Hello,

We sell equipment to materials and coatings laboratories, and we want a benchtop vacuum oven in our range. Our customers dry parts, degas resins and store samples that mustn't see air. We expect to sell 400 a year, and the build cost should stay below 2,000 dollars.

It has to take three trays at once, each 250 mm wide, 400 mm long and 80 mm high, with 8 kg on each. Emptied, it has to take a single 270 mm cube. Staff must see the load while it is under vacuum, and the window needs protection from knocks. On the bench it may fill 550 mm in width, 700 mm in height and 1,000 mm in depth, connections included. Two people lift it, so please stay under 60 kg.

It runs at up to 200 °C under full vacuum, and should get there within an hour from a 120 V, 20 A socket. One failed control must not let it overheat. The cabinet round the opening should stay below 65 °C. Solvent and water vapour pass through it.

The customer's rotary pump connects at the back by a KF25 flange. A gauge, a vent valve and one spare need KF16 flanges, all to ISO 2861. Up to 3 kg of valves and hose hang there. It should pull below 0.05 mbar and, shut off, rise by no more than 5 mbar in 30 minutes.

The door should latch with one hand and at most 70 N, and open at least 120 degrees. People lean on open doors: 150 N down on its edge must not tip the oven. Users change the seal themselves, without tools.

We have a general fabrication and machine shop with a coating line, and regular suppliers of castings, mouldings, extrusions, glass and electrical parts.

Regards

**Design reasoning**

**What the vacuum and the bench ask for**

Full vacuum puts 0.101 MPa on every wall, at 200 °C. On a window sealed along a 308 mm square that is 0.101 × 308² = 9.6 kN. No hand latch should carry that, so the atmosphere itself must press the window onto the chamber. The door then only has to start the seal.

The 270 mm cube sets the chamber's section. A round shell would need no ribs, but the diagonal of the cube's face is 382 mm. With 3 mm walls, 45 mm of insulation, room for the cabinet's inward flanges, and the hinge and latch, that makes about 559 mm, over the 550 allowed. A square chamber, 305 × 305 × 508 mm inside, fits a cabinet 454 mm wide, or 482 mm over hinge and latch.

The control panel, 365 × 150 mm, stood on end beside the chamber would make the oven 632 mm wide and break the same limit. On top of the cabinet the controls would sit in the warmest air. They go in a sloping console under the door, with the wiring on the cool floor behind it.

**A thin box with ribs**

The box is stainless steel 304, because water and solvents pass through it. Plain walls of 6 mm would still see 0.5 × 0.101 × 311² / 6² = 136 MPa at the corners, and weigh 30 kg. I use 3 mm walls and three frames of 35 × 8 mm, together 24 kg. The widest clear bay is 117 mm, so between frames the wall sees 0.5 × 0.101 × 117² / 3² = 77 MPa.

Two folded halves are welded along the side walls. Each frame is two U-shaped ribs, laid on from above and below. The back is a 6 mm plate. A cast chamber would need a pattern and would risk porosity; laser, brake and TIG need no tooling at 400 a year.

**Sealing on the edge of the sheet**

The usual seal is an O-ring in a machined frame. A frame 30 × 12 mm weighs about 4 kg and needs a milling pass on a welded box. The cost aim decides against it. Instead the box's own 3 mm edge is ground flat, and a moulded fluoroelastomer gasket straddles it. It pulls off by hand. This gasket is the only piece that needs its own mould; the silicone liners on the glass need an extrusion die.

The window is tempered float glass, 350 × 352 × 12.7 mm. Its stress is 0.287 × 0.101 × 308² / 12.7² = 17 MPa; 8 mm glass would reach 43, above the 35 MPa that I allow. A grid of 25.4 mm openings, punched in the door's skin, takes the knocks of anything wider. A finger or a screwdriver would still reach the hot pane, 6 mm behind it, so a clear polycarbonate sheet, 390 × 300 × 3 mm, sawn and drilled, covers the grid from outside. Its four M4 screws pass through 6 mm holes, which leave it room to grow.

**A pane that finds its own seat**

Glass fixed in a hinged door pinches the gasket at the hinge side and gapes at the latch. So the pane floats 5.1 mm on six guides, each with a coil spring. At about 4.1 N/mm and 5.2 mm of compression, the six give 128 N as the glass meets the bead. A soft fin, 1 mm higher than the bead, seals first. Vacuum then squeezes bead and web together by 1 mm.

The latch sees half the spring force, 64 N. Its hook has a 15 degree finger that draws the door in, and a notch that holds it past the crest. With friction of 0.45, the hand needs 64 × tan(15° + 24°) × 37/52 = 37 N, and about 50 N with pivot friction. Slotted feet on keeper and latch bracket set the squeeze.

The hinge pins stand outside the cabinet's side, so the door swings to 158 degrees, where the bolt heads meet.

**Heat in, and heat kept from the hands**

Heated shelves would need power leads through the vacuum wall, each a leak path and a cost. Four 375 W tapes go round the outside, one in each bay. The steel of the chamber weighs about 31 kg: 31 × 500 × 180 = 2.8 MJ, or 36 minutes at 1,300 W net. The price is that loose shelves in vacuum warm mainly by radiation and lag behind the walls.

The tapes draw 1,500 / 120 = 12.5 A, so the inlet is a C20. Current runs through a two-pole switch with a 15 A breaker, a capillary limiter set at 230 °C, and the controller's relay. The limiter has its own bulb and a manual reset.

Bolted straight to the cabinet, the mouth flange would heat it. A frame of ceramic fibre board, 12 mm thick, lies between them. The M4 screws pass through 6 mm holes, because the flange grows 171.5 × 17 × 10⁻⁶ × 180 = 0.5 mm from its middle to each side.

**A cabinet that comes off over the chamber**

The chamber's lip stands 13 mm in front of the cabinet. A closed front couldn't be lowered past it, so the hood's opening is open below and a separate apron closes the gap. The back is split at the port tube, so both panels come off past the branches. Apart from the 1.5 mm aluminium control panel, the cabinet is 1.2 mm steel, laser-cut or punched, folded where needed and powder-coated. Two galvanised runners and two trestles carry the chamber to the feet.

**The port and the shelves**

The port tube is 25 × 1.5 mm, sawn and cross-drilled; its flanges are turned. With 3 kg at its end, the root sees 30 × 310 / 614 = 15 MPa. The shelves are bare folded aluminium, 1.5 mm thick. With 80 N on a tray 250 mm wide, in the middle of a 295 mm span, they see 3,400 / 150 = 23 MPa.

**Bought parts**

Glass, heating tapes, wool, controller, limiter, switch, inlet and its cord, terminal block, guides, feet and fasteners are bought.

**Order of assembly**

1. Weld the chamber's halves together. Weld on ribs, mouth flange and back, grind the lip, then passivate the chamber and test it for leaks. Add board, tapes and thermocouple.
2. Fit runners, feet, mains loom, console, apron and trestles to the base.
3. Bolt the chamber down, connect the heaters, fit the control panel and limiter bulb, and wrap the chamber.
4. Lower the welded cover over it, drive the front screws and close the back.
5. Fit shelves and gasket, hang the door, then fit its latch and set the keeper.

**Check against the brief**

- Trays: met. There is 90 mm of height over the lower two decks and 98 mm over the top one. The narrowest flat width is 256 mm, and the decks are 460 mm long.
- 270 mm cube: met; the gasket's opening is 301 mm.
- Tray load of 8 kg: met cold, at 23 MPa. At 200 °C even soft 5052 yields only at about 75 MPa, but how far the decks creep there has to be tested.
- View: met in room light, through the clear sheet and the grid; there is no lamp inside.
- Knocks: to be tested. The grid stands 6 mm off the glass and stops only objects wider than 25.4 mm. The polycarbonate sheet over it keeps tools and fingers off the hot pane and splinters in; whether the sheet stays cool enough there has to be tested.
- Size: met with the door shut, at 482 wide, 636 high and 895 mm deep; the pump's hose has 105 mm left to turn in, and a KF25 elbow takes about 70 mm.
- Mass under 60 kg: missed, at 67 kg. The chamber's steel alone takes 31 kg. Cabinet and door must be folded from aluminium instead of steel: their 2.25 m² of sheet weigh 2.25 × 1.2 × 7.85 = 21 kg now and 2.25 × 1.5 × 2.7 = 9 kg in 1.5 mm aluminium, so the oven comes to 55 kg, with 5 kg left for stouter ribs. Whether 1.5 mm is stiff enough and holds the hinges must still be worked out, and so must the fixing of studs and nut plates, as steel can't be welded to aluminium.
- Full vacuum at 200 °C: missed, and to be tested once the ribs are stouter. The box's corners under the ribs reach an estimated 125 MPa, a margin of 1.6 cold but only 1.0 to 1.15 hot. This is the weakest spot. The ribs must be made stouter, with a section worked out to give the corners a margin of 1.5 when hot; that adds mass. The model below still lacks these ribs and the aluminium cabinet and door, and can't be released until all of them are in.
- 200 °C within an hour: to be tested; 36 minutes for the steel by the sum above, and about a minute more for each kilogram that the ribs gain. Glass and wool come on top. The shelves' lag in vacuum must still be worked out; if it breaks the hour, they need a surface that takes up more radiant heat, such as anodising.
- Supply: met, at 12.6 A with the controller; a cord with a C19 connector and a 20 A plug, NEMA 5-20, is to come in the box, but isn't in the model yet.
- One failed control: the limiter is independent; overshoot past 230 °C is to be tested.
- Front below 65 °C: to be tested; estimated at 55 °C.
- Ports: met, one KF25 and three KF16, 40 and 30 mm across as in ISO 2861. Hanging load: the tube sees only 15 MPa; its weld in the back is to be tested.
- Below 0.05 mbar, and 5 mbar in 30 minutes: to be tested.
- Solvent and water vapour: to be tested for each solvent; the gasket's rubber swells in ketones such as acetone.
- Latch force: to be tested; about 50 N dry, less when greased.
- Door angle: met, 158 degrees. It has no stop but its bolt heads, and a push against them pries at the hinges; their strength there must be calculated, or a door stay added.
- 150 N on the open door: to be tested; the empty oven tips at an estimated 215 N with its steel cabinet and at about 215 × 55 / 67 = 176 N with an aluminium one, and the thin wall at the hinges has to bear the load too.
- Seal change without tools: met; only the gasket's own grip of 0.25 mm holds it on the lip.
- Build cost: not costed; parts and shop hours have to be added up against the 2,000 dollars before release. The folded chamber, the seal on its edge, the outside heaters and the single mould serve it.

design.py (build123d, millimetres) builds the pieces and their assembly, and ends with product, the parts list, where each made piece names the folder of its shop programs. Its other words: bodies: what moves as one, the first standing still; joins: how the copies of a body hold; joints: a tree, each at 0 in the pose drawn; after: joints that move first; holds_by: the pair that keeps a setting, or hand, or load; flexible: thin and springy; stops: copies that meet at the end of a range; followers: pushed along until they touch; springs: their two ends; order: each copy with the way it comes from, and how far; show: about six seconds of the product at work; set: formed after fitting; in_place: wound, tied or threaded where it sits; carries: the load of its use; yearly: how many are made in a year; spec: the ratings, loads, sizes and flows of such a product; harnesses: wires and cables with their ends, holds and runs, cut to length; fills: oil, gas, sand, potting or vacuum in a vessel, not drawn. Part 1 of 2:

FILE: design.py
"""Benchtop vacuum oven, 47 litres, 200 C, 120 V. The user's pump, valves and gauge clamp to the KF ports at its back."""
from math import asin, atan2, cos, degrees, radians, sin, tan

from build123d import *

# Cabinet. x = 0 is its front face, y = 0 its middle.
SHEET = 1.2
BEND = 2 * SHEET  # outside radius
GAP = 0.5  # between the edges of panels
COAT = 0.08
WIDTH, DEPTH = 454, 603
HALF = WIDTH / 2
FOOT_H, BASE_H, COVER_H = 20, 126, 490
SEAM_Z = FOOT_H + BASE_H
TOP_Z = SEAM_Z + COVER_H
AXIS_Z = 410  # chamber, port, door and latch
SEAT_FLANGE, BACK_FLANGE, WELD_FLANGE, KERB = 25, 20, 20, 36
CLINCH, CLEAR_4, CLEAR_6 = 5.4, 5, 7  # holes for M4 clinch nuts, M4 and M6
LOUVRE_L, LOUVRE_W, LOUVRE_H, LOUVRE_PITCH = 76, 13, 4, 76
LOUVRE_Z = 60
LOUVRE_X = [-38 - LOUVRE_W / 2 - i * LOUVRE_PITCH for i in range(8)]
VENT_L, VENT_W, VENT_PITCH, VENTS, VENT_Z = 12.7, 4.8, 25.4, 15, 616
APRON_Z = 251
HOOD_HALF = HALF - BEND
FOOT_D, FOOT_STUD, FOOT_PLATE, FOOT_Y = 30, 8, 2, 200
FEET = [(x, s * FOOT_Y) for x in (-25, 25 - DEPTH) for s in (-1, 1)]
SEAT_PINS = [(x, s * (HALF - 15)) for x in (-82, -310, -538) for s in (-1, 1)]  # they line the cover up on the base
SEAT_PIN_L, SEAT_HOLE = 8, 7.5
BACK_EDGE, BACK_INSET = 9, 2.5
UPPER_SCREWS = [(s * (HALF - BACK_EDGE), AXIS_Z + BACK_EDGE) for s in (-1, 1)] + [(y, TOP_Z - BACK_EDGE) for y in (-180, 0, 180)]
LOWER_SCREWS = [(s * (HALF - BACK_EDGE), z) for z in (AXIS_Z - BACK_EDGE, 160, 116, 52) for s in (-1, 1)]
TIE_MOUNT, TIE_X, TIE_Z = 20, (-217, -547), 573

# Console
CONSOLE_H, LEDGE, LEAN = 157, 37, 18.5
CONSOLE_D = LEDGE + CONSOLE_H * tan(radians(LEAN))
SLOPE = Plane(((LEDGE + CONSOLE_D) / 2, 0, CONSOLE_H / 2), (0, 1, 0), (cos(radians(LEAN)), 0, sin(radians(LEAN))))
PANEL_W, PANEL_H, PANEL_T = 365, 150, 1.5
PANEL_SCREWS = [(y, s * (PANEL_H / 2 - 10)) for s in (1, -1) for y in (-150, 0, 150)]
KERB_SCREWS, LEDGE_SCREWS = ([(y, z) for y in (-110, 110)] for z in (KERB - 10, CONSOLE_H - 11))

# Chamber
BORE, BORE_L, WALL = 305, 508, 3
BOX = BORE + 2 * WALL
PLATE, WELD_GAP, FRAME_GAP = 6, 0.2, 0.8
LIP_X = 13
BACK_X = LIP_X - BORE_L
RIB_W, RIB_T, SEAM_RELIEF = 35, 8, 4
RIB_X = (-125, -250, -375)
RIB_BOLTS = [(y, -(BOX + RIB_W) / 2) for y in (-130, 130)]
FLANGE_W, BREAK_T = 28, 12  # the mouth flange, and the board that keeps its heat from the cabinet
FLANGE_X = -SHEET - BREAK_T
MOUTH, MOUTH_GAP, MOUTH_HOLE = 171.5, 2.5, 6  # the screws' holes leave the hot chamber room to grow
FRONT_SCREWS = [(y, MOUTH) for y in (-125, 0, 125)] + [(s * MOUTH, z) for s in (-1, 1) for z in (-120, 0, 120)]
APRON_SCREWS = [(y, -MOUTH) for y in (-114, 114)]
SUPPORT_T, SUPPORT_FOOT, SUPPORT_X = 2, 30, RIB_X[::2]
SUPPORT_HALF, SUPPORT_LEG = 195, 70
SUPPORT_SCREWS = [(SUPPORT_FOOT * 0.6, s * (SUPPORT_HALF - 15)) for s in (-1, 1)]
FLOOR_SCREWS = [(x + u, y) for x in SUPPORT_X for u, y in SUPPORT_SCREWS]
RUNNER_W, RUNNER_H, RUNNER_END, RUNNER_Y = 50, 25, 4, 218
FLOOR_Z = FOOT_H + SHEET
DECK_Z = FLOOR_Z + SUPPORT_T
GASKET_OUT, GASKET_IN, GASKET_SKIRT, GASKET_WEB, GASKET_GRIP = 322, 301, 12, 4, 0.25
BEAD_W, BEAD_H, SQUEEZE = 4, 2, 1  # full vacuum squeezes bead and web so far
FIN_T, FIN_H = 1.2, 3  # a soft fin on its outer edge seals an uneven pane until the vacuum takes hold
SHELF_W, SHELF_L, SHELF_T, SHELF_RETURN, SHELF_X = 298, 460, 1.5, 21, -10
LOW_H, TALL_H = 23, 92

# Heating: a tape round the chamber in each bay between its ribs, under a blanket
VOLTS, WATTS = 120, 1500
HEATER_W, HEATER_T, WOOL = 80, 4, 45
HEATER_X = [(front + rear) / 2 for front, rear in zip((FLANGE_X - PLATE, *[x - RIB_T for x in RIB_X]), (*RIB_X, BACK_X))]
POCKET_D, POCKET_BORE, POCKET_L, PINCH_L, PROBE_D = 8, 6, 70, 6, 5
POCKETS = [(HEATER_X[1] + s * (HEATER_W + POCKET_D + 4) / 2, (BOX + POCKET_D) / 2, AXIS_Z - 110) for s in (-1, 1)]

# Electrics. Terminals by name, as seen through the unit's front; snap-in units as front, cut-out, depth, push-on tabs
TAB_W, TAB_T, TAB_L, TAB_OFF = 6.3, 0.8, 8, 6.5
SWITCH_TABS = {"L1": (-TAB_OFF, -TAB_OFF), "N1": (TAB_OFF, -TAB_OFF), "L2": (-TAB_OFF, TAB_OFF), "N2": (TAB_OFF, TAB_OFF)}
INLET_TABS, INLET_PE = {"L": (-TAB_OFF, -TAB_OFF), "N": (TAB_OFF, -TAB_OFF)}, {"PE": (0, TAB_OFF)}
LIMITER_TABS, LIMITER_PE = {"1": (-TAB_OFF, TAB_OFF), "2": (TAB_OFF, TAB_OFF)}, {"PE": (-2 * TAB_OFF, -TAB_OFF)}
STRIP_W, STRIP_H, STRIP_U, STRIP_PITCH = 12, 10, 14, 7.5  # the controller's screw terminals: mains at one edge, thermocouple at the other
POWER_WAYS = {name: (-STRIP_U, (i - 1.5) * STRIP_PITCH) for i, name in enumerate(("L", "N", "COM", "NO"))}
SENSOR_WAYS = {name: (STRIP_U, (i - 0.5) * STRIP_PITCH) for i, name in enumerate(("+", "-"))}
CONTROLLER = ((48, 48, 5), (45, 45), 70, {})
SWITCH = ((26, 49, 3), (22, 45), 38, SWITCH_TABS)
INLET = ((38, 30, 3), (32.5, 25), 26, INLET_TABS | INLET_PE)
LIMITER, LIMITER_PITCH, RESET_D = (44, 36, 30), 28, 8
SWITCH_AT, LIMITER_AT, CONTROLLER_AT, INLET_Z = (-125, 0), (0, 0), (115, 8), 90
LIMITER_SCREWS = [(LIMITER_AT[0] + s * LIMITER_PITCH / 2, LIMITER_AT[1]) for s in (-1, 1)]
BLOCK, BLOCK_X, BLOCK_PITCH = (70, 40, 20), -470, 54
BLOCK_STUDS = [(BLOCK_X + s * BLOCK_PITCH / 2, 0) for s in (-1, 1)]
BLOCK_WAYS, WAY_D, WAY_Z, WAY_DEPTH = [8 * i for i in range(2, -3, -1)], 4.5, 8, 14  # four for the heaters; the rearmost is the feed
SUPPLY_EARTH, LEFT_EARTH, RIGHT_EARTH, FRONT_EARTH = (-570, 35), (-535, -130), (-535, 130), (-62, 28)  # on the base's floor
CHAMBER_EARTH, BACK_EARTH, PANEL_EARTH = (RIGHT_EARTH[1], -125), (LEFT_EARTH[1], 130), (-75, -35)
CONSOLE_EARTH, APRON_EARTH, COVER_EARTH = (60, -15), (70, 195), (-570, HALF - 14)
EARTH_STUD_L, LUG_D, LUG_T, LUG_L, LUG_H = 10, 10, 0.8, 16, 4
TAB_BEND, TAB_RISE, TAB_REACH = 9, 45, 12  # the earth tab of a panel that comes off: to its bend, degrees, beyond the bend

# Wiring lies on the base's floor in lanes: mains on the hinge side, heater leads in the middle, sensors on the latch side
LOOM_Y, LOOM_X = -80, (-110, -265, -420)
FLOOR_TIES = {"mains": (-500, LOOM_Y, 0), "feed": (-525, 0, 90), "h1": (-150, 0, 0), "h2": (-265, 0, 0), "h3": (-380, 0, 0),
              "tc1": (-185, 105, 0), "tc2": (-85, 105, 0), "tube": (-75, 62, 0)}  # x, y, and the way of the wires in degrees
PANEL_TIES, PANEL_TIE_V = {"a": -92, "b": -34, "c": 52}, 38  # along the control panel's back
BRIDGE_Y, BRIDGE_Z, BRIDGE_PITCH, BRIDGE_SLOT = POCKETS[1][1], 110, 8, (6, 3)  # two slots in a support's leg take the capillary's tie
TIE_H, LEAD_SLIT, WOOL_SEAM = 5, 10, 6
TRIM_L, TRIM_WALL, TRIM_LEG = 320, 1.5, 4  # on the kerb that the wires cross into the console

# Rubber-lined P-clips grip the mains loom
P_CLIP_D = 8  # diameter of the cable, pipe or hose that it holds
P_CLIP_W = 12  # width of the steel band
P_CLIP_T = 0.8  # thickness of the band
P_CLIP_LINER = 1.5  # thickness of the rubber under the band
P_CLIP_BEND = 1.5  # inner radius of the upper leg's bend
P_CLIP_HOLE = 5.3  # screw hole
P_CLIP_HX = 12.5  # from the bundle's axis to the screw
P_CLIP_END = 18.5  # from the bundle's axis to the legs' end
P_CLIP_RUN = 4.7  # straight rubber on the lower leg
P_CLIP_ARC = 281  # how far the rubber goes round the loop
P_CLIP_WIDE = 14.4  # width over the rubber

# Port: ISO 2861 flanges as outside, recess, tube, bore, length
PORT_D, PORT_WALL, PORT_END = 25, 1.5, -805
KF25 = (40, 26.2, PORT_D, PORT_D - 2 * PORT_WALL, 15)
KF16 = (30, 17.2, 16, 10, 30)
KF_RIM, KF_RECESS, KF_TAPER = 3, 2.5, 15
BRANCH_OUT = 38
BRANCHES = [(-765, (0, -1, 0)), (-765, (0, 1, 0)), (-680, (0, 0, 1))]
PORT_L = BACK_X - PORT_END - KF25[4]

# Door
DOOR_X, DOOR_T, DOOR_H, DOOR_RETURN = 12, 26, 452, 25
SKIN_X = DOOR_X + DOOR_T - SHEET
GRID, GRID_PITCH, GRID_HOLE = 10, 28.5, 25.4
SHIELD_W, SHIELD_H, SHIELD_T = 390, 300, 3  # a clear sheet over the grid
SHIELD_SCREWS = [(s * 186, z) for s in (-1, 1) for z in (-120, 120)]  # beside the pane
GLASS_W, GLASS_H, GLASS_T = 350, 352, 12.7
GLASS_X = LIP_X + GASKET_WEB + BEAD_H - SQUEEZE
LINER, RETAINER_T, RETAINER_LIP = 1, 1, 10
RETAINER_Z = GLASS_H / 2 + LINER + RETAINER_T
STUD_D, STUD_L, STUD_FOOT, STUD_Y, STUD_Z = 5, 30, 1, (-160, 0, 160), 189
GLASS_PLAY = 3  # the pane stands on the lower guides; the upper ones leave this much for its height
STUDS = [(y, AXIS_Z + z) for z in (STUD_Z + GLASS_PLAY, -STUD_Z) for y in STUD_Y]
GUIDE_D, GUIDE_BORE, GUIDE_L = 8, 5.3, 20
ANGLE_H, GUIDE_HOLE, NOTCH_W = 20, 8.4, 9
FLOAT_IN = 1  # set by the guides' length
SPRING_D, SPRING_WIRE, SPRING_COILS, SPRING_FREE = 12, 1.2, 3.5, 23
SPRING_L = STUD_FOOT + GUIDE_L - FLOAT_IN - SHEET
ANGLE_X = SKIN_X - SPRING_L
FLOAT_OUT = SKIN_X - GLASS_X - GLASS_T - LINER - RETAINER_T

# Hinges
LEAF_T, LEAF_W, LEAF_H, KNUCKLES, CURL = 3, 28, 65, 4, 285
PIN_D, PIN_PLAY = 6, 0.3
EYE_R = (PIN_D + PIN_PLAY) / 2
HINGE_X, HINGE_Y = 3.5, -HALF - LEAF_T - EYE_R
HINGE_Z = (AXIS_Z - 153.5, AXIS_Z + 153.5)
LEAF_BOLT, LEAF_PITCH = 18.5, 38
DOOR_OPEN = 158  # degrees, where the bolt heads meet: the hinges have no stop of their own
NUT_PLATE_W = 15
WASHER_D, WASHER_BORE, WASHER_T = 15.9, 7.1, 1.6

# Latch: bracket and keeper as hat, overall length, bolt pitch, pin's spigot
HAT_T, HAT_W, HAT_H = 2.5, 22, 16
BRACKET = (58, 100, 83, 8)
KEEPER = (76, 115, 97, 5)
PIVOT_X, KEEPER_X = 25, -12
PIVOT_D, CATCH_D, CATCH_L = 10, 6, 12
THRUST_D, THRUST_BORE, THRUST_T, END_PLAY = 20, 10.5, 2, 0.15
CLIP_D, CLIP_T, CLIP_GROOVE, CLIP_PLAY, PIN_CHAMFER = 16, 1, 8, 0.05, 0.3
LEVER_T, LEVER_W, HANDLE_ARM = 4, 25, 52
PIVOT_PIN = [(BRACKET[3], HAT_T), (PIVOT_D, LEVER_T + 2 * THRUST_T + END_PLAY - CLIP_PLAY), (CLIP_GROOVE, CLIP_T + CLIP_PLAY), (PIVOT_D, 1.75)]
CATCH_PIN = [(KEEPER[3], HAT_T), (CATCH_D, CATCH_L)]
LEVER_Y = HALF + HAT_H - HAT_T - THRUST_T - END_PLAY
PAST_CENTRE = 2  # the pin rests this far beyond the crest of the hook's flank
NOTCH = ((PIVOT_X - KEEPER_X) ** 2 - PAST_CENTRE ** 2) ** 0.5
RAMP, FINGER_L = 15, 13  # the finger's slope in degrees, and its length; drawn straight
LEVER_TILT = degrees(atan2(PAST_CENTRE, NOTCH))
LATCH_SHUT, LATCH_OPEN = -0.7, 28  # degrees
OPEN_TILT = radians(LATCH_OPEN - LEVER_TILT)
STOP_HOLE = KEEPER[3] + 2 * WELD_GAP
STOP_U = 5  # the pin that stops the open lever, toward the hook and up from the pivot
STOP_V = ((LEVER_W + CATCH_D) / 2 + COAT + STOP_U * sin(OPEN_TILT)) / cos(OPEN_TILT)
GRIP_D, GRIP_WALL, GRIP_L = 20, 2, 100

UP = (Align.CENTER, Align.CENTER, Align.MIN)
DOWN = (Align.CENTER, Align.CENTER, Align.MAX)


def fold(t, *points):
    """Section of a sheet that lies left of the line through the points; inside radii are t."""
    line = [Vector(p) for p in points]
    ways = [(b - a).normalized() for a, b in zip(line, line[1:])]
    with BuildSketch() as section:
        with BuildLine():
            for lift in (Vector(), Vector(0, 0, t)):
                here = line[0] + lift.cross(ways[0])
                for corner, a, b in zip(line[1:], ways, ways[1:]):
                    setback = (2 * t if a.cross(b).Z > 0 else t) * tan(radians(a.get_angle(b) / 2))
                    flat = Line(here, corner - a * setback + lift.cross(a))
                    here = corner + b * setback + lift.cross(b)
                    TangentArc(flat @ 1, here, tangent=a)
                Line(here, line[-1] + lift.cross(ways[-1]))
            for i in (0, -1):
                Line(line[i], line[i] + lift.cross(ways[i]))
        make_face()
    return section.sketch


def band(plane, section, start, end):
    """The section, drawn out along the plane's normal."""
    return extrude(plane.offset(start) * section, end - start, plane.z_dir, mode=Mode.PRIVATE)


def pierce(plane, points, d, depth=SHEET, align=DOWN):
    """Round holes that go in from the plane."""
    with Locations(*[plane * Pos(p) for p in points]):
        Cylinder(d / 2, depth, align=align, mode=Mode.SUBTRACT)


def facing(point, way):
    return Plane(point, z_dir=way).location


def hinge_bolts(side):
    """x and z of the bolts in the cabinet's leaves (-1) or the door's (1)."""
    return [(HINGE_X + side * LEAF_BOLT, z + s * LEAF_PITCH / 2) for z in HINGE_Z for s in (-1, 1)]


def hat_bolts(x, hat):
    return [(x, AXIS_Z + s * hat[2] / 2) for s in (-1, 1)]


def lowered(points, by):
    return [(u, z - by) for u, z in points]


def round_chamber(out, radius=None):
    """The chamber's outline, grown by out."""
    with BuildSketch() as outline:
        RectangleRounded(BOX + 2 * out, BOX + 2 * out, radius or 2 * WALL + out)
    return outline.sketch


def push_on_tabs(tabs, depth):
    with Locations(*[(u, v, -depth) for u, v in tabs.values()]):
        Box(TAB_W, TAB_T, TAB_L, align=DOWN)


def make_louvre():
    """The room under a louvre's hood, cut open along y = -LOUVRE_W / 2."""
    with BuildPart() as hood:
        with BuildSketch(Plane.XZ):
            Trapezoid(LOUVRE_L, LOUVRE_H, 45, align=(Align.CENTER, Align.MIN))  # angular ends
        extrude(amount=LOUVRE_W / 2, both=True)
        split(bisect_by=Plane((0, LOUVRE_W / 2, 0), z_dir=(0, LOUVRE_H, LOUVRE_W)), keep=Keep.BOTTOM)
    return hood.part


def make_base():
    # The four seams between kerbs and upright flanges are TIG-welded; drawn open
    kerb = HALF - KERB - GAP
    louvres = [Plane((x, s * HALF, LOUVRE_Z), (0, 0, s), (0, -s, 0)) for s in (-1, 1) for x in LOUVRE_X]
    with BuildPart() as base:
        add(band(Plane.YZ, fold(SHEET, (SEAT_FLANGE - HALF, BASE_H), (-HALF, BASE_H), (-HALF, 0), (HALF, 0), (HALF, BASE_H),
                                (HALF - SEAT_FLANGE, BASE_H)), BEND - DEPTH, -BEND))
        ends = band(Plane.XY, fold(SHEET, (0, HALF - KERB), (0, HALF), (-DEPTH, HALF), (-DEPTH, HALF - KERB)), BEND, BASE_H - BEND)
        add([ends, ends.mirror(Plane.XZ)])
        add(band(Plane.XZ, fold(SHEET, (-DEPTH, KERB), (-DEPTH, 0), (0, 0), (0, KERB)), -kerb, kerb))
        with Locations(*[plane.offset(SHEET) for plane in louvres]):
            add(make_louvre())
        with Locations(*louvres):
            add(make_louvre(), mode=Mode.SUBTRACT)
        for plane, points, d in BASE_HOLES:
            pierce(plane, points, d)
    return base.part


def make_side(s, bolts):
    """Side of the cabinet at y = s * HALF. Its top and front flanges lap under the hood and are spot-welded to it."""
    top, lap = COVER_H - SHEET, HALF - WELD_FLANGE
    with BuildPart() as side:
        add(band(Plane.YZ, fold(SHEET, (HALF - SEAT_FLANGE, 0), (HALF, 0), (HALF, top), (lap, top)), BEND - DEPTH, -SHEET - BEND))
        add(band(Plane.XY, fold(SHEET, (-SHEET, lap), (-SHEET, HALF), (-DEPTH / 2, HALF)), BEND, top - BEND))
        add(band(Plane.XY, fold(SHEET, (-DEPTH / 2, HALF), (-DEPTH, HALF), (-DEPTH, HALF - BACK_FLANGE)), BEND, COVER_H - BACK_FLANGE - GAP))
        pierce(Plane.XZ.offset(SHEET - HALF), lowered(bolts, SEAM_Z), CLEAR_6)
        pierce(Plane.XY.offset(SHEET), SEAT_PINS, SEAT_HOLE)
        pierce(Plane.YZ.offset(SHEET - DEPTH), lowered(UPPER_SCREWS + LOWER_SCREWS, SEAM_Z), CLINCH)
    return side.part if s > 0 else side.part.mirror(Plane.XZ)


def make_hinge_side():
    return make_side(-1, hinge_bolts(-1))


def make_latch_side():
    return make_side(1, hat_bolts(KEEPER_X, KEEPER))


def make_hood():
    # Top and front in one piece, apart from the sides
    with BuildPart() as hood:
        add(band(Plane.XZ, fold(SHEET, (0, APRON_Z - TOP_Z), (0, 0), (-DEPTH, 0), (-DEPTH, -BACK_FLANGE)), -HOOD_HALF, HOOD_HALF))
        with BuildSketch(Plane.YZ):
            with Locations((0, AXIS_Z - TOP_Z + BOX / 2 + MOUTH_GAP)):
                RectangleRounded(BOX + 2 * MOUTH_GAP, 2 * BOX, 2 * WALL, align=(Align.CENTER, Align.MAX))
            with Locations((0, VENT_Z - TOP_Z)), GridLocations(VENT_PITCH, 0, VENTS, 1):
                SlotOverall(VENT_L, VENT_W, rotation=90)
        extrude(amount=-SHEET, mode=Mode.SUBTRACT)
        pierce(Plane.YZ, lowered(FRONT_SCREWS, TOP_Z - AXIS_Z), MOUTH_HOLE)
        pierce(Plane.YZ.offset(SHEET - DEPTH), lowered(UPPER_SCREWS[2:], TOP_Z), CLINCH)
    return hood.part


def make_apron():
    with BuildPart() as apron:
        add(band(Plane.XZ, fold(SHEET, (-BACK_FLANGE, 0), (0, 0), (0, APRON_Z - SEAM_Z - GAP)), SEAT_FLANGE + 1 - HALF, HALF - SEAT_FLANGE - 1))
        with BuildSketch(Plane.YZ):
            with Locations((0, 2 * BEND)):
                Rectangle(2 * (HALF - WELD_FLANGE - GAP), APRON_Z - SEAM_Z - GAP - 2 * BEND, align=(Align.CENTER, Align.MIN))
        extrude(amount=-SHEET)
        pierce(Plane.YZ, lowered(APRON_SCREWS, SEAM_Z - AXIS_Z), MOUTH_HOLE)
        pierce(Plane.YZ, lowered(LEDGE_SCREWS, BASE_H), CLEAR_4)
    return apron.part


def make_back_panel(edge_z, screws):
    # The back is split at the port, so that it comes off past the branches
    with BuildPart() as panel:
        with BuildSketch():
            with Locations((0, (edge_z - AXIS_Z) / 2)):
                RectangleRounded(WIDTH - 2 * BACK_INSET, abs(edge_z - AXIS_Z) - GAP, 2)
            Circle(PORT_D / 2 + 2, mode=Mode.SUBTRACT)
        extrude(amount=-SHEET)
        pierce(Plane.XY, lowered(screws, AXIS_Z), CLEAR_4)
    return panel.part


def make_upper_back():
    return make_back_panel(TOP_Z - BACK_INSET, UPPER_SCREWS)


def make_lower_back():
    with BuildPart() as panel:
        add(make_back_panel(FOOT_H + BACK_INSET, LOWER_SCREWS))
        with Locations((0, INLET_Z - AXIS_Z)):
            Box(*INLET[1], SHEET, align=DOWN, mode=Mode.SUBTRACT)
    return panel.part


def make_console():
    wedge = [(0, 0), (CONSOLE_D, 0), (LEDGE, CONSOLE_H), (0, CONSOLE_H)]
    ledge = HALF - SHEET - 0.5
    across = Plane(SLOPE.origin, SLOPE.z_dir, SLOPE.y_dir)
    reach = CONSOLE_H / 2 / cos(radians(LEAN)) - 2 * BEND
    with BuildPart() as console:
        add(band(Plane.XZ, fold(SHEET, (0, KERB), *wedge, (0, CONSOLE_H - BACK_FLANGE)), -ledge, ledge))
        with Locations(SLOPE), GridLocations(WIDTH, 0, 2, 1):
            Box(2 * BEND, 2 * CONSOLE_H, 4 * BEND, mode=Mode.SUBTRACT)
        add(band(across, fold(SHEET, (-2 * BEND, -HALF), (0, -HALF), (0, HALF), (-2 * BEND, HALF)), -reach, reach))
        with BuildPart():  # cheeks
            with BuildSketch(Plane.XZ.offset(-HALF), Plane.XZ.offset(HALF - SHEET)):
                Polygon(*wedge, align=None)
            extrude(amount=SHEET)
            split(bisect_by=SLOPE.offset(-BEND), keep=Keep.BOTTOM)
        with BuildSketch(SLOPE):
            RectangleRounded(PANEL_W - 40, PANEL_H - 40, 5)
        extrude(amount=-SHEET, mode=Mode.SUBTRACT)
        pierce(SLOPE, PANEL_SCREWS, CLINCH)
        pierce(Plane.YZ.offset(SHEET), KERB_SCREWS + LEDGE_SCREWS, CLINCH)
    return console.part


def make_control_panel():
    with BuildPart() as panel:
        with BuildSketch():
            RectangleRounded(PANEL_W, PANEL_H, 3)
            for place, unit in ((SWITCH_AT, SWITCH), (CONTROLLER_AT, CONTROLLER)):
                with Locations(place):
                    Rectangle(*unit[1], mode=Mode.SUBTRACT)
        extrude(amount=PANEL_T)
        pierce(Plane.XY, PANEL_SCREWS + LIMITER_SCREWS, CLEAR_4, PANEL_T, UP)
        pierce(Plane.XY, [LIMITER_AT], RESET_D + 2, PANEL_T, UP)
    return panel.part


def make_chamber_half(stock=0):
    """Two halves are TIG-welded right through along the side walls. The lip, at x = 0, is then ground flat."""
    # The lip's edges are broken and the seams dressed flush for the gasket; drawn sharp
    with BuildPart() as half:
        add(band(Plane.YZ, fold(WALL, (-BOX / 2, 0), (-BOX / 2, -BOX / 2), (BOX / 2, -BOX / 2), (BOX / 2, 0)), -BORE_L, stock))
    return half.part


def make_chamber_back():
    # Sealed to the walls and to the port tube by welds on the vacuum side, and only stitched outside
    with BuildPart() as back:
        with BuildSketch():
            add(round_chamber(0))
            Circle(PORT_D / 2 + WELD_GAP, mode=Mode.SUBTRACT)
        extrude(amount=-PLATE)
    return back.part


def make_rib():
    # Half a frame, laid on from below or above and welded to the other half; its ends clear the chamber's seams
    with BuildPart() as rib:
        with BuildSketch():
            add(round_chamber(RIB_W, 12))
            RectangleRounded(BOX + 2 * FRAME_GAP, BOX + WELD_GAP, 2 * WALL, mode=Mode.SUBTRACT)
            split(bisect_by=Plane.XZ)
            chamfer(vertices().group_by(Axis.Y)[-1].sort_by(Axis.X)[1:3], SEAM_RELIEF)
        extrude(amount=-RIB_T)
        pierce(Plane.XY, RIB_BOLTS, 6, RIB_T)
    return rib.part


def make_frame(t, hole):
    # A frame round the chamber's mouth
    with BuildPart() as frame:
        with BuildSketch():
            add(round_chamber(FLANGE_W, 12))
            add(round_chamber(FRAME_GAP), mode=Mode.SUBTRACT)
        extrude(amount=-t)
        pierce(Plane.XY, FRONT_SCREWS + APRON_SCREWS, hole, t)
    return frame.part


def make_mouth_flange():
    """Two lands centre it on the middle of floor and roof, where the open box gives."""
    with BuildPart() as flange:
        add(make_frame(PLATE, 4))
        with GridLocations(0, BOX + WELD_GAP + FRAME_GAP, 1, 2):
            Box(60, FRAME_GAP, PLATE, align=DOWN)
    return flange.part


def make_thermal_break():
    return make_frame(BREAK_T, MOUTH_HOLE)


def make_heater():
    """One turn of woven heating tape, laced tight on the walls; its leads leave below."""
    with BuildPart() as heater:
        with BuildSketch():
            add(round_chamber(HEATER_T))
            add(round_chamber(0), mode=Mode.SUBTRACT)
        extrude(amount=HEATER_W / 2, both=True)
    return heater.part


def make_insulation():
    """A blanket as it lies, wrapped round the chamber and its back, slit for the supports and the leads, and tied with wire."""
    rear = BACK_X - PLATE
    rooms = [(round_chamber(0), rear, FLANGE_X), (round_chamber(FLANGE_W, 12), FLANGE_X - PLATE - 2, FLANGE_X), (Circle(PORT_D / 2 + 1), rear - WOOL, rear)]
    rooms += [(round_chamber(RIB_W, 12), x - RIB_T, x) for x in RIB_X]
    rooms += [(round_chamber(HEATER_T), x - HEATER_W / 2, x + HEATER_W / 2) for x in HEATER_X]
    rooms += [(Pos(0, -BOX) * Rectangle(2 * SUPPORT_HALF, BOX), x, x + SUPPORT_T) for x in SUPPORT_X]
    rooms += [(Pos(p) * Circle(WASHER_D / 2 + 1), x - RIB_T - 1, x + 10) for x in SUPPORT_X for p in RIB_BOLTS]
    rooms += [(Pos(y, z - AXIS_Z + POCKET_L / 2) * Rectangle(POCKET_D, POCKET_L + 30), x - POCKET_D / 2, x + POCKET_D / 2) for x, y, z in POCKETS]
    rooms += [(Pos(CHAMBER_EARTH) * Circle(LUG_L + 2), rear - EARTH_STUD_L - 1, rear)]
    rooms += [(Pos(0, -BOX / 2) * Rectangle(WOOL_SEAM, BOX / 2), rear, FLANGE_X)]  # its edges butt on the heaters' leads
    leads = [(x, y, z - AXIS_Z) for x, y, z in POCKETS] + [(rear - LEAD_SLIT / 2, *CHAMBER_EARTH)]
    with BuildPart() as blanket:
        add(band(Plane.YZ, round_chamber(WOOL, 20), rear - WOOL, FLANGE_X))
        for room in rooms:
            add(band(Plane.YZ, *room), mode=Mode.SUBTRACT)
        with Locations(*leads):
            Box(LEAD_SLIT, LEAD_SLIT, BOX / 2, align=DOWN, mode=Mode.SUBTRACT)
    return blanket.part


def make_pocket():
    # Tacked to the chamber's wall beside a heater; its probe slides in, and its mouth is then pinched on it
    pinched = (POCKET_D ** 2 - POCKET_BORE ** 2 + PROBE_D ** 2) ** 0.5
    with BuildPart() as pocket:
        add(make_sleeve(pinched, PROBE_D, PINCH_L))
        with Locations((0, 0, PINCH_L)):
            add(make_sleeve(POCKET_D, POCKET_BORE, POCKET_L - PINCH_L))
    return pocket.part


def make_probe():
    with BuildPart() as probe:
        with Locations((0, 0, -10)):
            Cylinder(PROBE_D / 2, POCKET_L + 5, align=UP)
    return probe.part


def make_unit(front, cut, depth, tabs, sheet=PANEL_T):
    """A unit whose spring clips snap into a panel with its face at z = 0; push-on terminals at its back."""
    with BuildPart() as unit:
        Box(*front, align=UP)
        fillet(unit.edges().filter_by(Axis.Z), 2)
        Box(cut[0] - 0.4, cut[1] - 0.4, depth, align=DOWN)
        with BuildSketch(Plane.XY.offset(-sheet)):
            Rectangle(cut[0] / 2, cut[1] + 1)
        extrude(amount=-6, taper=8)
        if tabs:
            push_on_tabs(tabs, depth)
    return unit.part


def make_controller():
    with BuildPart() as controller:
        add(make_unit(*CONTROLLER))
        with Locations((0, -16, CONTROLLER[0][2])), GridLocations(10, 0, 4, 1):
            Box(7, 5, 0.6, align=UP)
        back = Plane.XY.offset(-CONTROLLER[2])
        ways = [*POWER_WAYS.values(), *SENSOR_WAYS.values()]
        with Locations(*[back * Pos(p) for p in ways]):
            Box(STRIP_W, STRIP_PITCH, STRIP_H, align=DOWN)
        pierce(back.offset(-STRIP_H), ways, WAY_D, STRIP_H - 1, UP)
        for u, v in ways:  # the clamping screws are turned from the sides
            with Locations(Plane((u * (1 + STRIP_W / 2 / STRIP_U), v, -CONTROLLER[2] - STRIP_H / 2), z_dir=(u, 0, 0))):
                Cylinder(2, 2, align=DOWN, mode=Mode.SUBTRACT)
    return controller.part


def make_display():
    with BuildPart() as display:
        with Locations((0, 7, CONTROLLER[0][2])):
            Box(38, 22, 0.4, align=UP)
    return display.part


def make_switch():
    with BuildPart() as switch:
        add(make_unit(*SWITCH))
        with BuildSketch(Plane.YZ.offset(-8)):
            Polygon((-15, 0), (15, 0), (15, 3.5), (0, 4), (-15, 7), align=None)
        extrude(amount=16)
    return switch.part


def make_inlet():
    """IEC 60320 C20"""
    with BuildPart() as inlet:
        add(make_unit(*INLET, SHEET))
        with BuildSketch(Plane.XY.offset(INLET[0][2])):
            RectangleRounded(29, 21, 3.5)
            with Locations((-6.5, -4), (6.5, -4), (0, 4)):
                Rectangle(5, 2, mode=Mode.SUBTRACT)
        extrude(amount=-20, mode=Mode.SUBTRACT)
    return inlet.part


def make_limiter():
    """Screwed to the panel's back, at z = 0; its reset button reaches through."""
    with BuildPart() as limiter:
        Box(*LIMITER, align=DOWN)
        Cylinder(RESET_D / 2, PANEL_T + 3, align=UP)
        pierce(Plane.XY, [(s * LIMITER_PITCH / 2, 0) for s in (-1, 1)], 4, 10)
        push_on_tabs(LIMITER_TABS | LIMITER_PE, LIMITER[2])
    return limiter.part


def make_terminal_block():
    """Each pole takes five wires from its side, in a shrouded row along x; the screws are turned from above."""
    with BuildPart() as block:
        Box(*BLOCK, align=UP)
        pierce(Plane.XY, [(s * BLOCK_PITCH / 2, 0) for s in (-1, 1)], STUD_D + 2, BLOCK[2], UP)
        pierce(Plane.XY.offset(BLOCK[2]), [(x, s * BLOCK[1] / 4) for x in BLOCK_WAYS for s in (-1, 1)], 5, 4)
        for side in (BLOCK[1] / 2, WAY_DEPTH - BLOCK[1] / 2):
            pierce(Plane.XZ.offset(side), [(x, WAY_Z) for x in BLOCK_WAYS], WAY_D, WAY_DEPTH)
    return block.part


def make_lug():
    with BuildPart() as lug:
        Cylinder(LUG_D / 2, LUG_T, align=UP)
        Box(LUG_L, 4.5, LUG_T, align=(Align.MIN, Align.CENTER, Align.MIN))
        with Locations((LUG_L, 0, 0)):
            Box(7, 4.5, LUG_H, align=(Align.MAX, Align.CENTER, Align.MIN))
        Hole(GUIDE_BORE / 2)
    return lug.part


def make_earth_tab():
    """An eye with a DIN 46244 tab, 6.3 x 0.8."""
    with BuildPart() as tab:
        Cylinder(LUG_D / 2, LUG_T, align=UP)
        add(band(Plane.XZ, fold(LUG_T, (0, 0), (TAB_BEND, 0), Vector(TAB_BEND, 0) + Vector(TAB_REACH, 0).rotate(Axis.Z, TAB_RISE)), -TAB_W / 2, TAB_W / 2))
        Hole(GUIDE_BORE / 2)
    return tab.part


def make_p_clip_band():
    r, b = P_CLIP_D / 2 + P_CLIP_LINER + P_CLIP_T / 2, P_CLIP_BEND + P_CLIP_T / 2  # to the middle of the band: the loop, the upper leg's bend
    zl, zu = r + P_CLIP_T / 2, 1.5 * P_CLIP_T + 0.2
    fall = asin((zl - zu - b) / (r + b))
    xb = (r + b) * cos(fall)
    deg = degrees(fall)
    with BuildPart() as band:
        with BuildLine(Plane.XZ) as path:
            Line((P_CLIP_END, P_CLIP_T / 2), (0, P_CLIP_T / 2))
            CenterArc((0, zl), r, -90, -270 - deg)
            CenterArc((xb, zu + b), b, 180 - deg, 90 + deg)
            Line((xb, zu), (P_CLIP_END, zu))
        with BuildSketch(Plane(origin=(P_CLIP_END, 0, P_CLIP_T / 2), x_dir=(0, 1, 0), z_dir=(-1, 0, 0))):
            Rectangle(P_CLIP_W, P_CLIP_T)
        sweep(path=path.line)
        with Locations((P_CLIP_HX, 0)):
            Cylinder(P_CLIP_HOLE / 2, 10, mode=Mode.SUBTRACT)
        fillet(band.edges().filter_by(Axis.Z).group_by(Axis.X)[-1], 0.4 * P_CLIP_W)  # the legs' rounded ends
    return band.part


def make_p_clip_liner():
    r = P_CLIP_D / 2 + P_CLIP_LINER  # the band's inside
    zl = r + P_CLIP_T
    with BuildPart() as liner:
        with BuildSketch(Plane.YZ) as channel:  # a channel that grips the band's edges
            with Locations((0, (P_CLIP_T + P_CLIP_LINER - 0.8) / 2)):
                Rectangle(P_CLIP_WIDE, P_CLIP_T + P_CLIP_LINER + 0.8)
            with Locations((0, P_CLIP_T / 2)):
                Rectangle(P_CLIP_W + 0.1, P_CLIP_T + 0.1, mode=Mode.SUBTRACT)
            with Locations((0, -0.5)):
                Rectangle(P_CLIP_W - 4, 1.2, mode=Mode.SUBTRACT)
        extrude(amount=P_CLIP_RUN)
        revolve(channel.sketch, axis=Axis((0, 0, zl), (0, 1, 0)), revolution_arc=P_CLIP_ARC)
        split(bisect_by=Plane.XY)  # the screw presses the lips flat on the face below
    return liner.part


def make_edge_trim():
    """Pushed over the kerbs of base and console, whose edges are at z = 0; its lining of acrylic adhesive keeps it there."""
    with BuildPart() as trim:
        with BuildSketch(Plane.XZ):
            with Locations((0, TRIM_WALL)):
                Rectangle(2 * (SHEET + TRIM_WALL), TRIM_LEG + TRIM_WALL, align=(Align.CENTER, Align.MAX))
            fillet(vertices().group_by(Axis.Y)[-1], TRIM_WALL)
            Rectangle(2 * SHEET, TRIM_LEG, align=(Align.CENTER, Align.MAX), mode=Mode.SUBTRACT)
        extrude(amount=TRIM_L / 2, both=True)
    return trim.part


def make_runner():
    # An angle on the base's floor that takes the chamber's weight to two feet
    inner = RUNNER_Y - RUNNER_W
    with BuildPart() as runner:
        add(band(Plane.YZ, fold(SUPPORT_T, (inner, 0), (RUNNER_Y, 0), (RUNNER_Y, RUNNER_H)), RUNNER_END - DEPTH, -RUNNER_END))
        pierce(Plane.XY, FEET, FOOT_STUD + 1, SUPPORT_T, UP)
        pierce(Plane.XY, FLOOR_SCREWS + [(-DEPTH - x, y) for x, y in FLOOR_SCREWS], CLEAR_4, SUPPORT_T, UP)  # for either hand
    return runner.part


def make_support():
    # A trestle on the runners: the chamber sits on its top edge, and a rib is bolted to it
    height = AXIS_Z - BOX / 2 - DECK_Z
    with BuildPart() as support:
        add(band(Plane.XZ, fold(SUPPORT_T, (0, height), (0, 0), (SUPPORT_FOOT, 0)), -SUPPORT_HALF, SUPPORT_HALF))
        with BuildSketch(Plane.YZ):
            RectangleRounded(2 * (SUPPORT_HALF - SUPPORT_LEG), 2 * (height - WOOL), 20)
            with Locations(*lowered(RIB_BOLTS, DECK_Z - AXIS_Z)):
                SlotOverall(CLEAR_6 + 3, CLEAR_6)
            with Locations((BRIDGE_Y, BRIDGE_Z - DECK_Z)), GridLocations(BRIDGE_PITCH, 0, 2, 1):
                SlotOverall(*BRIDGE_SLOT, rotation=90)
        extrude(amount=SUPPORT_FOOT, mode=Mode.SUBTRACT)
        pierce(Plane.XY, SUPPORT_SCREWS, CLINCH, SUPPORT_T, UP)
    return support.part


def make_port_tube():
    with BuildPart() as tube:
        with Locations(Plane.ZY):
            Cylinder(PORT_D / 2, PORT_L, align=UP)
            Cylinder(PORT_D / 2 - PORT_WALL, PORT_L, align=UP, mode=Mode.SUBTRACT)
        with Locations(*[facing((x - BACK_X, 0, 0), way) for x, way in BRANCHES]):
            Cylinder(KF16[3] / 2, PORT_D, align=UP, mode=Mode.SUBTRACT)
    return tube.part


def make_kf_flange(outside, recess, tube, bore, length):
    """ISO 2861 (KF) flange with a weld stub; its sealing face is at z = 0 and looks up."""
    cone = (outside - tube) / 2 * tan(radians(KF_TAPER))
    with BuildPart() as flange:
        with BuildSketch(Plane.XZ):
            Polygon((bore / 2, -length), (tube / 2, -length), (tube / 2, -KF_RIM - cone), (outside / 2, -KF_RIM), (outside / 2, 0),
                    (recess / 2, 0), (recess / 2, -KF_RECESS), (bore / 2, -KF_RECESS), align=None)
        revolve(axis=Axis.Z)
    return flange.part


def make_pump_flange():
    return make_kf_flange(*KF25)


def make_branch():
    with BuildPart() as branch:
        add(make_kf_flange(*KF16))
        with Locations(Plane.YZ * Pos(0, -BRANCH_OUT)):
            Cylinder(PORT_D / 2, KF16[0], mode=Mode.SUBTRACT)  # saddle on the port tube
    return branch.part


def make_gasket():
    """As moulded: its groove grips the lip, whose end is at z = 0, and the glass folds its fin outward and squeezes its bead."""
    middle = BORE + WALL
    with BuildPart() as gasket:
        with BuildSketch(Plane.XY.offset(-GASKET_SKIRT)):
            outline = RectangleRounded(GASKET_OUT, GASKET_OUT, 2)
            RectangleRounded(GASKET_IN, GASKET_IN, 1, mode=Mode.SUBTRACT)
        extrude(amount=GASKET_SKIRT + GASKET_WEB)
        with BuildSketch():
            RectangleRounded(BOX - 2 * GASKET_GRIP, BOX - 2 * GASKET_GRIP, 2 * WALL - GASKET_GRIP)
            RectangleRounded(BORE + 2 * GASKET_GRIP, BORE + 2 * GASKET_GRIP, WALL + GASKET_GRIP, mode=Mode.SUBTRACT)
        extrude(amount=-GASKET_SKIRT, mode=Mode.SUBTRACT)
        with BuildSketch(Plane.XY.offset(GASKET_WEB)):
            RectangleRounded(middle + BEAD_W, middle + BEAD_W, (3 * WALL + BEAD_W) / 2)
            RectangleRounded(middle - BEAD_W, middle - BEAD_W, (3 * WALL - BEAD_W) / 2, mode=Mode.SUBTRACT)
        extrude(amount=BEAD_H)
        fillet(gasket.edges().group_by(Axis.Z)[-1], 0.75 * BEAD_H)
        with BuildSketch(Plane.XZ):
            with Locations((GASKET_OUT / 2, GASKET_WEB)):
                Polygon((-FIN_T, 0), (0, 0), (FIN_H, FIN_H), (FIN_H - FIN_T, FIN_H), align=None)
        sweep(path=outline.wire())
        with BuildSketch():  # the inner skirt is a ramp for the shelves
            RectangleRounded(GASKET_IN, GASKET_IN, 1)
        with BuildSketch(Plane.XY.offset(-GASKET_SKIRT)):
            add(round_chamber(-WALL - 0.1))
        loft(ruled=True, mode=Mode.SUBTRACT)
    return gasket.part


def make_shelf(height):
    half = SHELF_W / 2
    with BuildPart() as shelf:
        add(band(Plane.YZ, fold(SHELF_T, (half - SHELF_RETURN, 0), (half, 0), (half, height), (-half, height), (-half, 0),
                                (SHELF_RETURN - half, 0)), -SHELF_L, 0))
        fillet([e for e in shelf.edges().filter_by(Axis.Z) if abs(e.center().Y) < half - SHELF_RETURN + 1], 15)
    return shelf.part


def make_low_shelf():
    return make_shelf(LOW_H)


def make_tall_shelf():
    return make_shelf(TALL_H)


def make_door():
    """A pan with its upright edges returned; the guard grid is punched in its skin."""
    top, back = DOOR_H / 2, HALF - DOOR_RETURN
    with BuildPart() as door:
        add(band(Plane.XZ, fold(SHEET, (BEND, -top), (DOOR_T, -top), (DOOR_T, top), (BEND, top)), BEND - HALF, HALF - BEND))
        add(band(Plane.XY, fold(SHEET, (0, -back), (0, -HALF), (DOOR_T, -HALF), (DOOR_T, HALF), (0, HALF), (0, back)), BEND - top, top - BEND))
        with Locations((DOOR_T / 2, 0)), GridLocations(0, WIDTH - SHEET, 1, 2):
            Box(DOOR_T - 2 * BEND, SHEET, DOOR_H)
        with BuildSketch(Plane.YZ.offset(DOOR_T)):
            with GridLocations(GRID_PITCH, GRID_PITCH, GRID, GRID):
                Rectangle(GRID_HOLE, GRID_HOLE)
        extrude(amount=-SHEET, mode=Mode.SUBTRACT)
        for plane, points, d in DOOR_HOLES:
            pierce(plane, points, d)
    return door.part


def make_door_rail():
    # The door's top or bottom return, spot-welded in; a piece of its own
    reach = HALF - DOOR_RETURN - GAP
    with BuildPart() as rail:
        add(band(Plane.XZ, fold(SHEET, (DOOR_T - 2 * BEND, -SHEET), (0, -SHEET), (0, -DOOR_RETURN)), -reach, reach))
    return rail.part


def make_shield():
    # Its holes leave the warm sheet room to grow
    with BuildPart() as shield:
        with BuildSketch():
            RectangleRounded(SHIELD_W, SHIELD_H, 5)
        extrude(amount=SHIELD_T)
        pierce(Plane.XY, SHIELD_SCREWS, MOUTH_HOLE, SHIELD_T, UP)
    return shield.part


def make_glass():
    with BuildPart() as glass:
        Box(GLASS_T, GLASS_W, GLASS_H, align=(Align.MIN, Align.CENTER, Align.CENTER))
    return glass.part


def make_liner():
    # A rubber channel on the glass's edge, which is at z = 0
    with BuildPart() as liner:
        with BuildSketch(Plane.XZ):
            with Locations((GLASS_T / 2, LINER)):
                Rectangle(GLASS_T + 2 * LINER, RETAINER_LIP - RETAINER_T, align=(Align.CENTER, Align.MAX))
            chamfer(vertices().group_by(Axis.Y)[-1], 0.6 * RETAINER_T)
            Rectangle(GLASS_T, RETAINER_LIP, align=(Align.MIN, Align.MAX), mode=Mode.SUBTRACT)
        extrude(amount=GLASS_W / 2, both=True)
    return liner.part


def make_retainer():
    """A channel over the liner, with a tab at each end that keeps the glass from sliding out."""
    t = RETAINER_T
    out = LINER + t
    end = GLASS_W / 2 + 2 * t
    with BuildPart() as retainer:
        add(band(Plane.XZ, fold(t, (GLASS_T + out, out - RETAINER_LIP), (GLASS_T + out, out), (-out, out), (-out, out - RETAINER_LIP)), -GLASS_W / 2, GLASS_W / 2))
        add(band(Plane.YZ, fold(t, (end, out - RETAINER_LIP), (end, out), (-end, out), (-end, out - RETAINER_LIP)), 2 * t - out, GLASS_T + out - 2 * t))
    return retainer.part


def make_angle(openings):
    """Spot-welded along the retainer's back; it slides on the guides, and the springs press on it."""
    with BuildPart() as angle:
        add(band(Plane.XZ, fold(SHEET, (-SHEET, ANGLE_H), (-SHEET, 0), (GLASS_X + GLASS_T - ANGLE_X, 0)), -GLASS_W / 2, GLASS_W / 2))
        add(band(Plane.YZ.shift_origin((0, 0, STUD_Z - RETAINER_Z)), openings, -SHEET, 0), mode=Mode.SUBTRACT)
    return angle.part


def make_spring_angle():
    """The upper one: its open notches take a pane of any height."""
    with BuildSketch() as notches:
        with Locations(*[(y, ANGLE_H / 2) for y in STUD_Y]):
            SlotCenterToCenter(ANGLE_H, NOTCH_W, rotation=90)
    return make_angle(notches.sketch)


def make_guide_angle():
    """The lower one carries the pane: a hole centres it, and two slots let it grow."""
    with BuildSketch() as holes:
        Circle(GUIDE_HOLE / 2)
        with Locations(*[(y, 0) for y in STUD_Y if y]):
            SlotCenterToCenter(2, GUIDE_HOLE)
    return make_angle(holes.sketch)


def make_sleeve(outside, bore, length):
    with BuildPart() as sleeve:
        Cylinder(outside / 2, length, align=UP)
        Hole(bore / 2)
    return sleeve.part


def make_spring():
    # A coil, drawn as its envelope. Seated on the door's skin and on the spring angle, round a guide
    return make_sleeve(SPRING_D, SPRING_D - 2 * SPRING_WIRE, SPRING_L)

def make_hinge_leaf():
    """Along +x, curled about the z axis at every other knuckle; turned over, it is its own mate."""
    pitch = (LEAF_H + GAP) / KNUCKLES
    outer = EYE_R + LEAF_T
    with BuildPart() as leaf:
        with BuildSketch(Plane.XZ.offset(-EYE_R)):
            with Locations((outer + GAP, 0)):
                Rectangle(LEAF_W - outer - GAP, LEAF_H, align=(Align.MIN, Align.CENTER))
            fillet(vertices().group_by(Axis.X)[-1], 10)
        extrude(amount=-LEAF_T)
        for i in range(0, KNUCKLES, 2):
            with BuildSketch(Plane.YZ) as tab:
                with Locations((EYE_R, i * pitch - LEAF_H / 2)):
                    Rectangle(LEAF_T, pitch - GAP, align=Align.MIN)
            extrude(tab.sketch, outer + GAP)
            revolve(tab.sketch, Axis.Z, CURL)
        pierce(Plane.XZ.offset(-EYE_R), [(LEAF_BOLT, s * LEAF_PITCH / 2) for s in (-1, 1)], CLEAR_6, LEAF_T)
    return leaf.part


def make_hinge_pin():
    """Its lower end is plug-welded in the knuckle of the door's leaf; the hinge is greased after coating."""
    with BuildPart() as pin:
        Cylinder(PIN_D / 2, LEAF_H)
    return pin.part


def make_turned(*steps):
    """A pin of (diameter, length) steps from z = 0 upward, both ends chamfered."""
    with BuildPart() as pin:
        z = 0
        for d, length in steps:
            with Locations((0, 0, z)):
                Cylinder(d / 2, length, align=UP)
            z += length
        ends = pin.edges().filter_by(GeomType.CIRCLE).group_by(Axis.Z)
        chamfer(ends[0] + ends[-1], PIN_CHAMFER)
    return pin.part


def make_pivot_pin():
    return make_turned(*PIVOT_PIN)


def make_catch_pin():
    return make_turned(*CATCH_PIN)


def make_nut_plate(pitch):
    # Tapped M6, welded inside the sheet
    with BuildPart() as plate:
        with BuildSketch():
            RectangleRounded(NUT_PLATE_W, pitch + 24, 2)
        extrude(amount=-PLATE)
        pierce(Plane.XY, [(0, -pitch / 2), (0, pitch / 2)], 6, PLATE)
    return plate.part


def make_hinge_plate():
    return make_nut_plate(LEAF_PITCH)


def make_bracket_plate():
    return make_nut_plate(BRACKET[2])


def make_keeper_plate():
    return make_nut_plate(KEEPER[2])


def make_hat(hat, length, pitch, spigot):
    """A bridge with slotted feet; its pins are plug-welded and ground flush."""
    with BuildPart() as bridge:
        add(band(Plane.YZ, fold(HAT_T, (length / 2, HAT_T), (hat / 2, HAT_T), (hat / 2, HAT_H), (-hat / 2, HAT_H), (-hat / 2, HAT_T),
                                (-length / 2, HAT_T)), -HAT_W / 2, HAT_W / 2))
        fillet(bridge.edges().filter_by(Axis.Z).filter_by(lambda e: abs(e.center().Y) > pitch / 2), 2)
        with BuildSketch():
            with GridLocations(0, pitch, 1, 2):
                SlotOverall(CLEAR_6 + 5, CLEAR_6)
            Circle(spigot / 2 + WELD_GAP)
        extrude(amount=HAT_H, mode=Mode.SUBTRACT)
    return bridge.part


def make_latch_bracket():
    with BuildPart() as bracket:
        add(make_hat(*BRACKET))
        pierce(Plane.XY.offset(HAT_H), [(STOP_U, STOP_V)], STOP_HOLE, HAT_T)
    return bracket.part


def make_keeper():
    return make_hat(*KEEPER)


def make_lever():
    """The hook points along +x. Its greased finger draws the pin in, over the flank's crest and into the notch."""
    edge, roof = LEVER_W / 2, PAST_CENTRE + CATCH_D / 2 + 0.5
    jaw, flank = NOTCH - CATCH_D / 2 - 1.5, NOTCH + CATCH_D / 2 + COAT
    toe = flank + FINGER_L * tan(radians(RAMP))
    with BuildPart() as lever:
        with BuildSketch():
            with BuildLine():
                FilletPolyline((-HANDLE_ARM, -edge), (jaw, -edge), (jaw, roof), (flank, roof), (flank, 0), (toe, -FINGER_L), (toe + 3, -FINGER_L - 3),
                               (toe + 9, -FINGER_L + 1), (flank + 8.5, -1), (flank + 7, edge), (-HANDLE_ARM, edge), radius=[6, 3, 3, 6, 6, 1.5, 1.5, 12, 6])
                ThreePointArc((-HANDLE_ARM, edge), (-HANDLE_ARM - edge, 0), (-HANDLE_ARM, -edge))
            make_face()
        extrude(amount=-LEVER_T)
        pierce(Plane.XY, [(0, 0)], PIVOT_D + 0.3, LEVER_T)
        pierce(Plane.XY, [(-HANDLE_ARM, 0)], GRIP_D - 2 * GRIP_WALL, LEVER_T)
    return lever.part


def make_grip():
    return make_sleeve(GRIP_D, GRIP_D - 2 * GRIP_WALL, GRIP_L)


def make_screw(length):
    """ISO 7045 M4"""
    head = 3.1
    with BuildPart() as screw:
        Cylinder(4, head, align=UP)
        fillet(screw.edges().group_by(Axis.Z)[-1], 0.6 * head)
        with Locations((0, 0, head), Pos(0, 0, head) * Rot(0, 0, 90)):
            Box(4.2, 0.9, 1.8, align=DOWN, mode=Mode.SUBTRACT)
        Cylinder(2, length, align=DOWN)
    return screw.part


def make_bolt():
    """ISO 4017 M6 x 12"""
    with BuildPart() as bolt:
        with BuildSketch():
            RegularPolygon(5, 6, major_radius=False)
        extrude(amount=4)
        Cylinder(3, 12, align=DOWN)
    return bolt.part


def make_nut(d, flats, height, flange=0):
    with BuildPart() as nut:
        with BuildSketch():
            RegularPolygon(flats / 2, 6, major_radius=False)
        extrude(amount=height)
        if flange:
            Cylinder(flange / 2, 1, align=UP)
        Hole(d / 2)
    return nut.part


def make_clinch_nut():
    """M4; its shank is pressed into the sheet, which lies under z = 0."""
    with BuildPart() as nut:
        Cylinder(3.95, 2, align=UP)
        Cylinder(CLINCH / 2, 0.9, align=DOWN)
        Hole(2)
    return nut.part


def make_clip():
    """DIN 6799 8"""
    with BuildPart() as clip:
        add(make_sleeve(CLIP_D, CLIP_GROOVE, CLIP_T))
        Box(CLIP_D / 2, 6.5, CLIP_T, align=(Align.MIN, Align.CENTER, Align.MIN), mode=Mode.SUBTRACT)
    return clip.part


def make_stud(length):
    """ISO 13918 PT M5 or UT 5"""
    with BuildPart() as stud:
        Cylinder(STUD_D / 2 + 0.75, STUD_FOOT, align=UP)
        Cylinder(STUD_D / 2, length, align=UP)
        chamfer(stud.edges().group_by(Axis.Z)[-1], 0.4)
    return stud.part


def make_foot():
    with BuildPart() as foot:
        Cone(0.42 * FOOT_D, FOOT_D / 2, FOOT_H, align=DOWN)
        fillet(foot.edges().group_by(Axis.Z)[0], 1.8)
        Cylinder(FOOT_D / 2 - 1, FOOT_PLATE, align=DOWN, mode=Mode.SUBTRACT)
    return foot.part


def make_foot_stud():
    with BuildPart() as stud:
        Cylinder(FOOT_STUD / 2, 20, align=UP)
        Cylinder(FOOT_D / 2 - 1, FOOT_PLATE, align=DOWN)
    return stud.part


def make_tie_mount():
    with BuildPart() as mount:
        Box(TIE_MOUNT, TIE_MOUNT, 1.5, align=UP)
        with BuildSketch(Plane.XY.offset(1.5)):
            Rectangle(TIE_MOUNT - 4, TIE_MOUNT - 4)
        extrude(amount=TIE_H - 1.5, taper=50)
        with Locations((0, 0, 2), Pos(0, 0, 2) * Rot(0, 0, 90)):
            Box(TIE_MOUNT, 4, 1.6, align=UP, mode=Mode.SUBTRACT)
        pierce(Plane.XY, [(s * 7.5, s * 7.5) for s in (-1, 1)], 2.5, 3, UP)
    return mount.part


# Punched holes as plane, points, diameter
BASE_HOLES = [
    (Plane.XY.offset(SHEET), FEET, FOOT_STUD + 1),
    (Plane.XY.offset(SHEET), FLOOR_SCREWS, CLEAR_4),
    (Plane.YZ, KERB_SCREWS, CLEAR_4),
    (Plane.YZ.offset(SHEET - DEPTH), lowered([p for p in LOWER_SCREWS if p[1] < SEAM_Z], FOOT_H), CLINCH),
]
DOOR_HOLES = [
    (Plane.XZ.offset(HALF), [(x - DOOR_X, z - AXIS_Z) for x, z in hinge_bolts(1)], CLEAR_6),
    (Plane.XZ.offset(SHEET - HALF), [(x - DOOR_X, z - AXIS_Z) for x, z in hat_bolts(PIVOT_X, BRACKET)], CLEAR_6),
    (Plane.YZ.offset(DOOR_T), SHIELD_SCREWS, CLINCH),
]

# Where the electric units sit
PANEL = Pos(0, 0, FOOT_H) * SLOPE.location
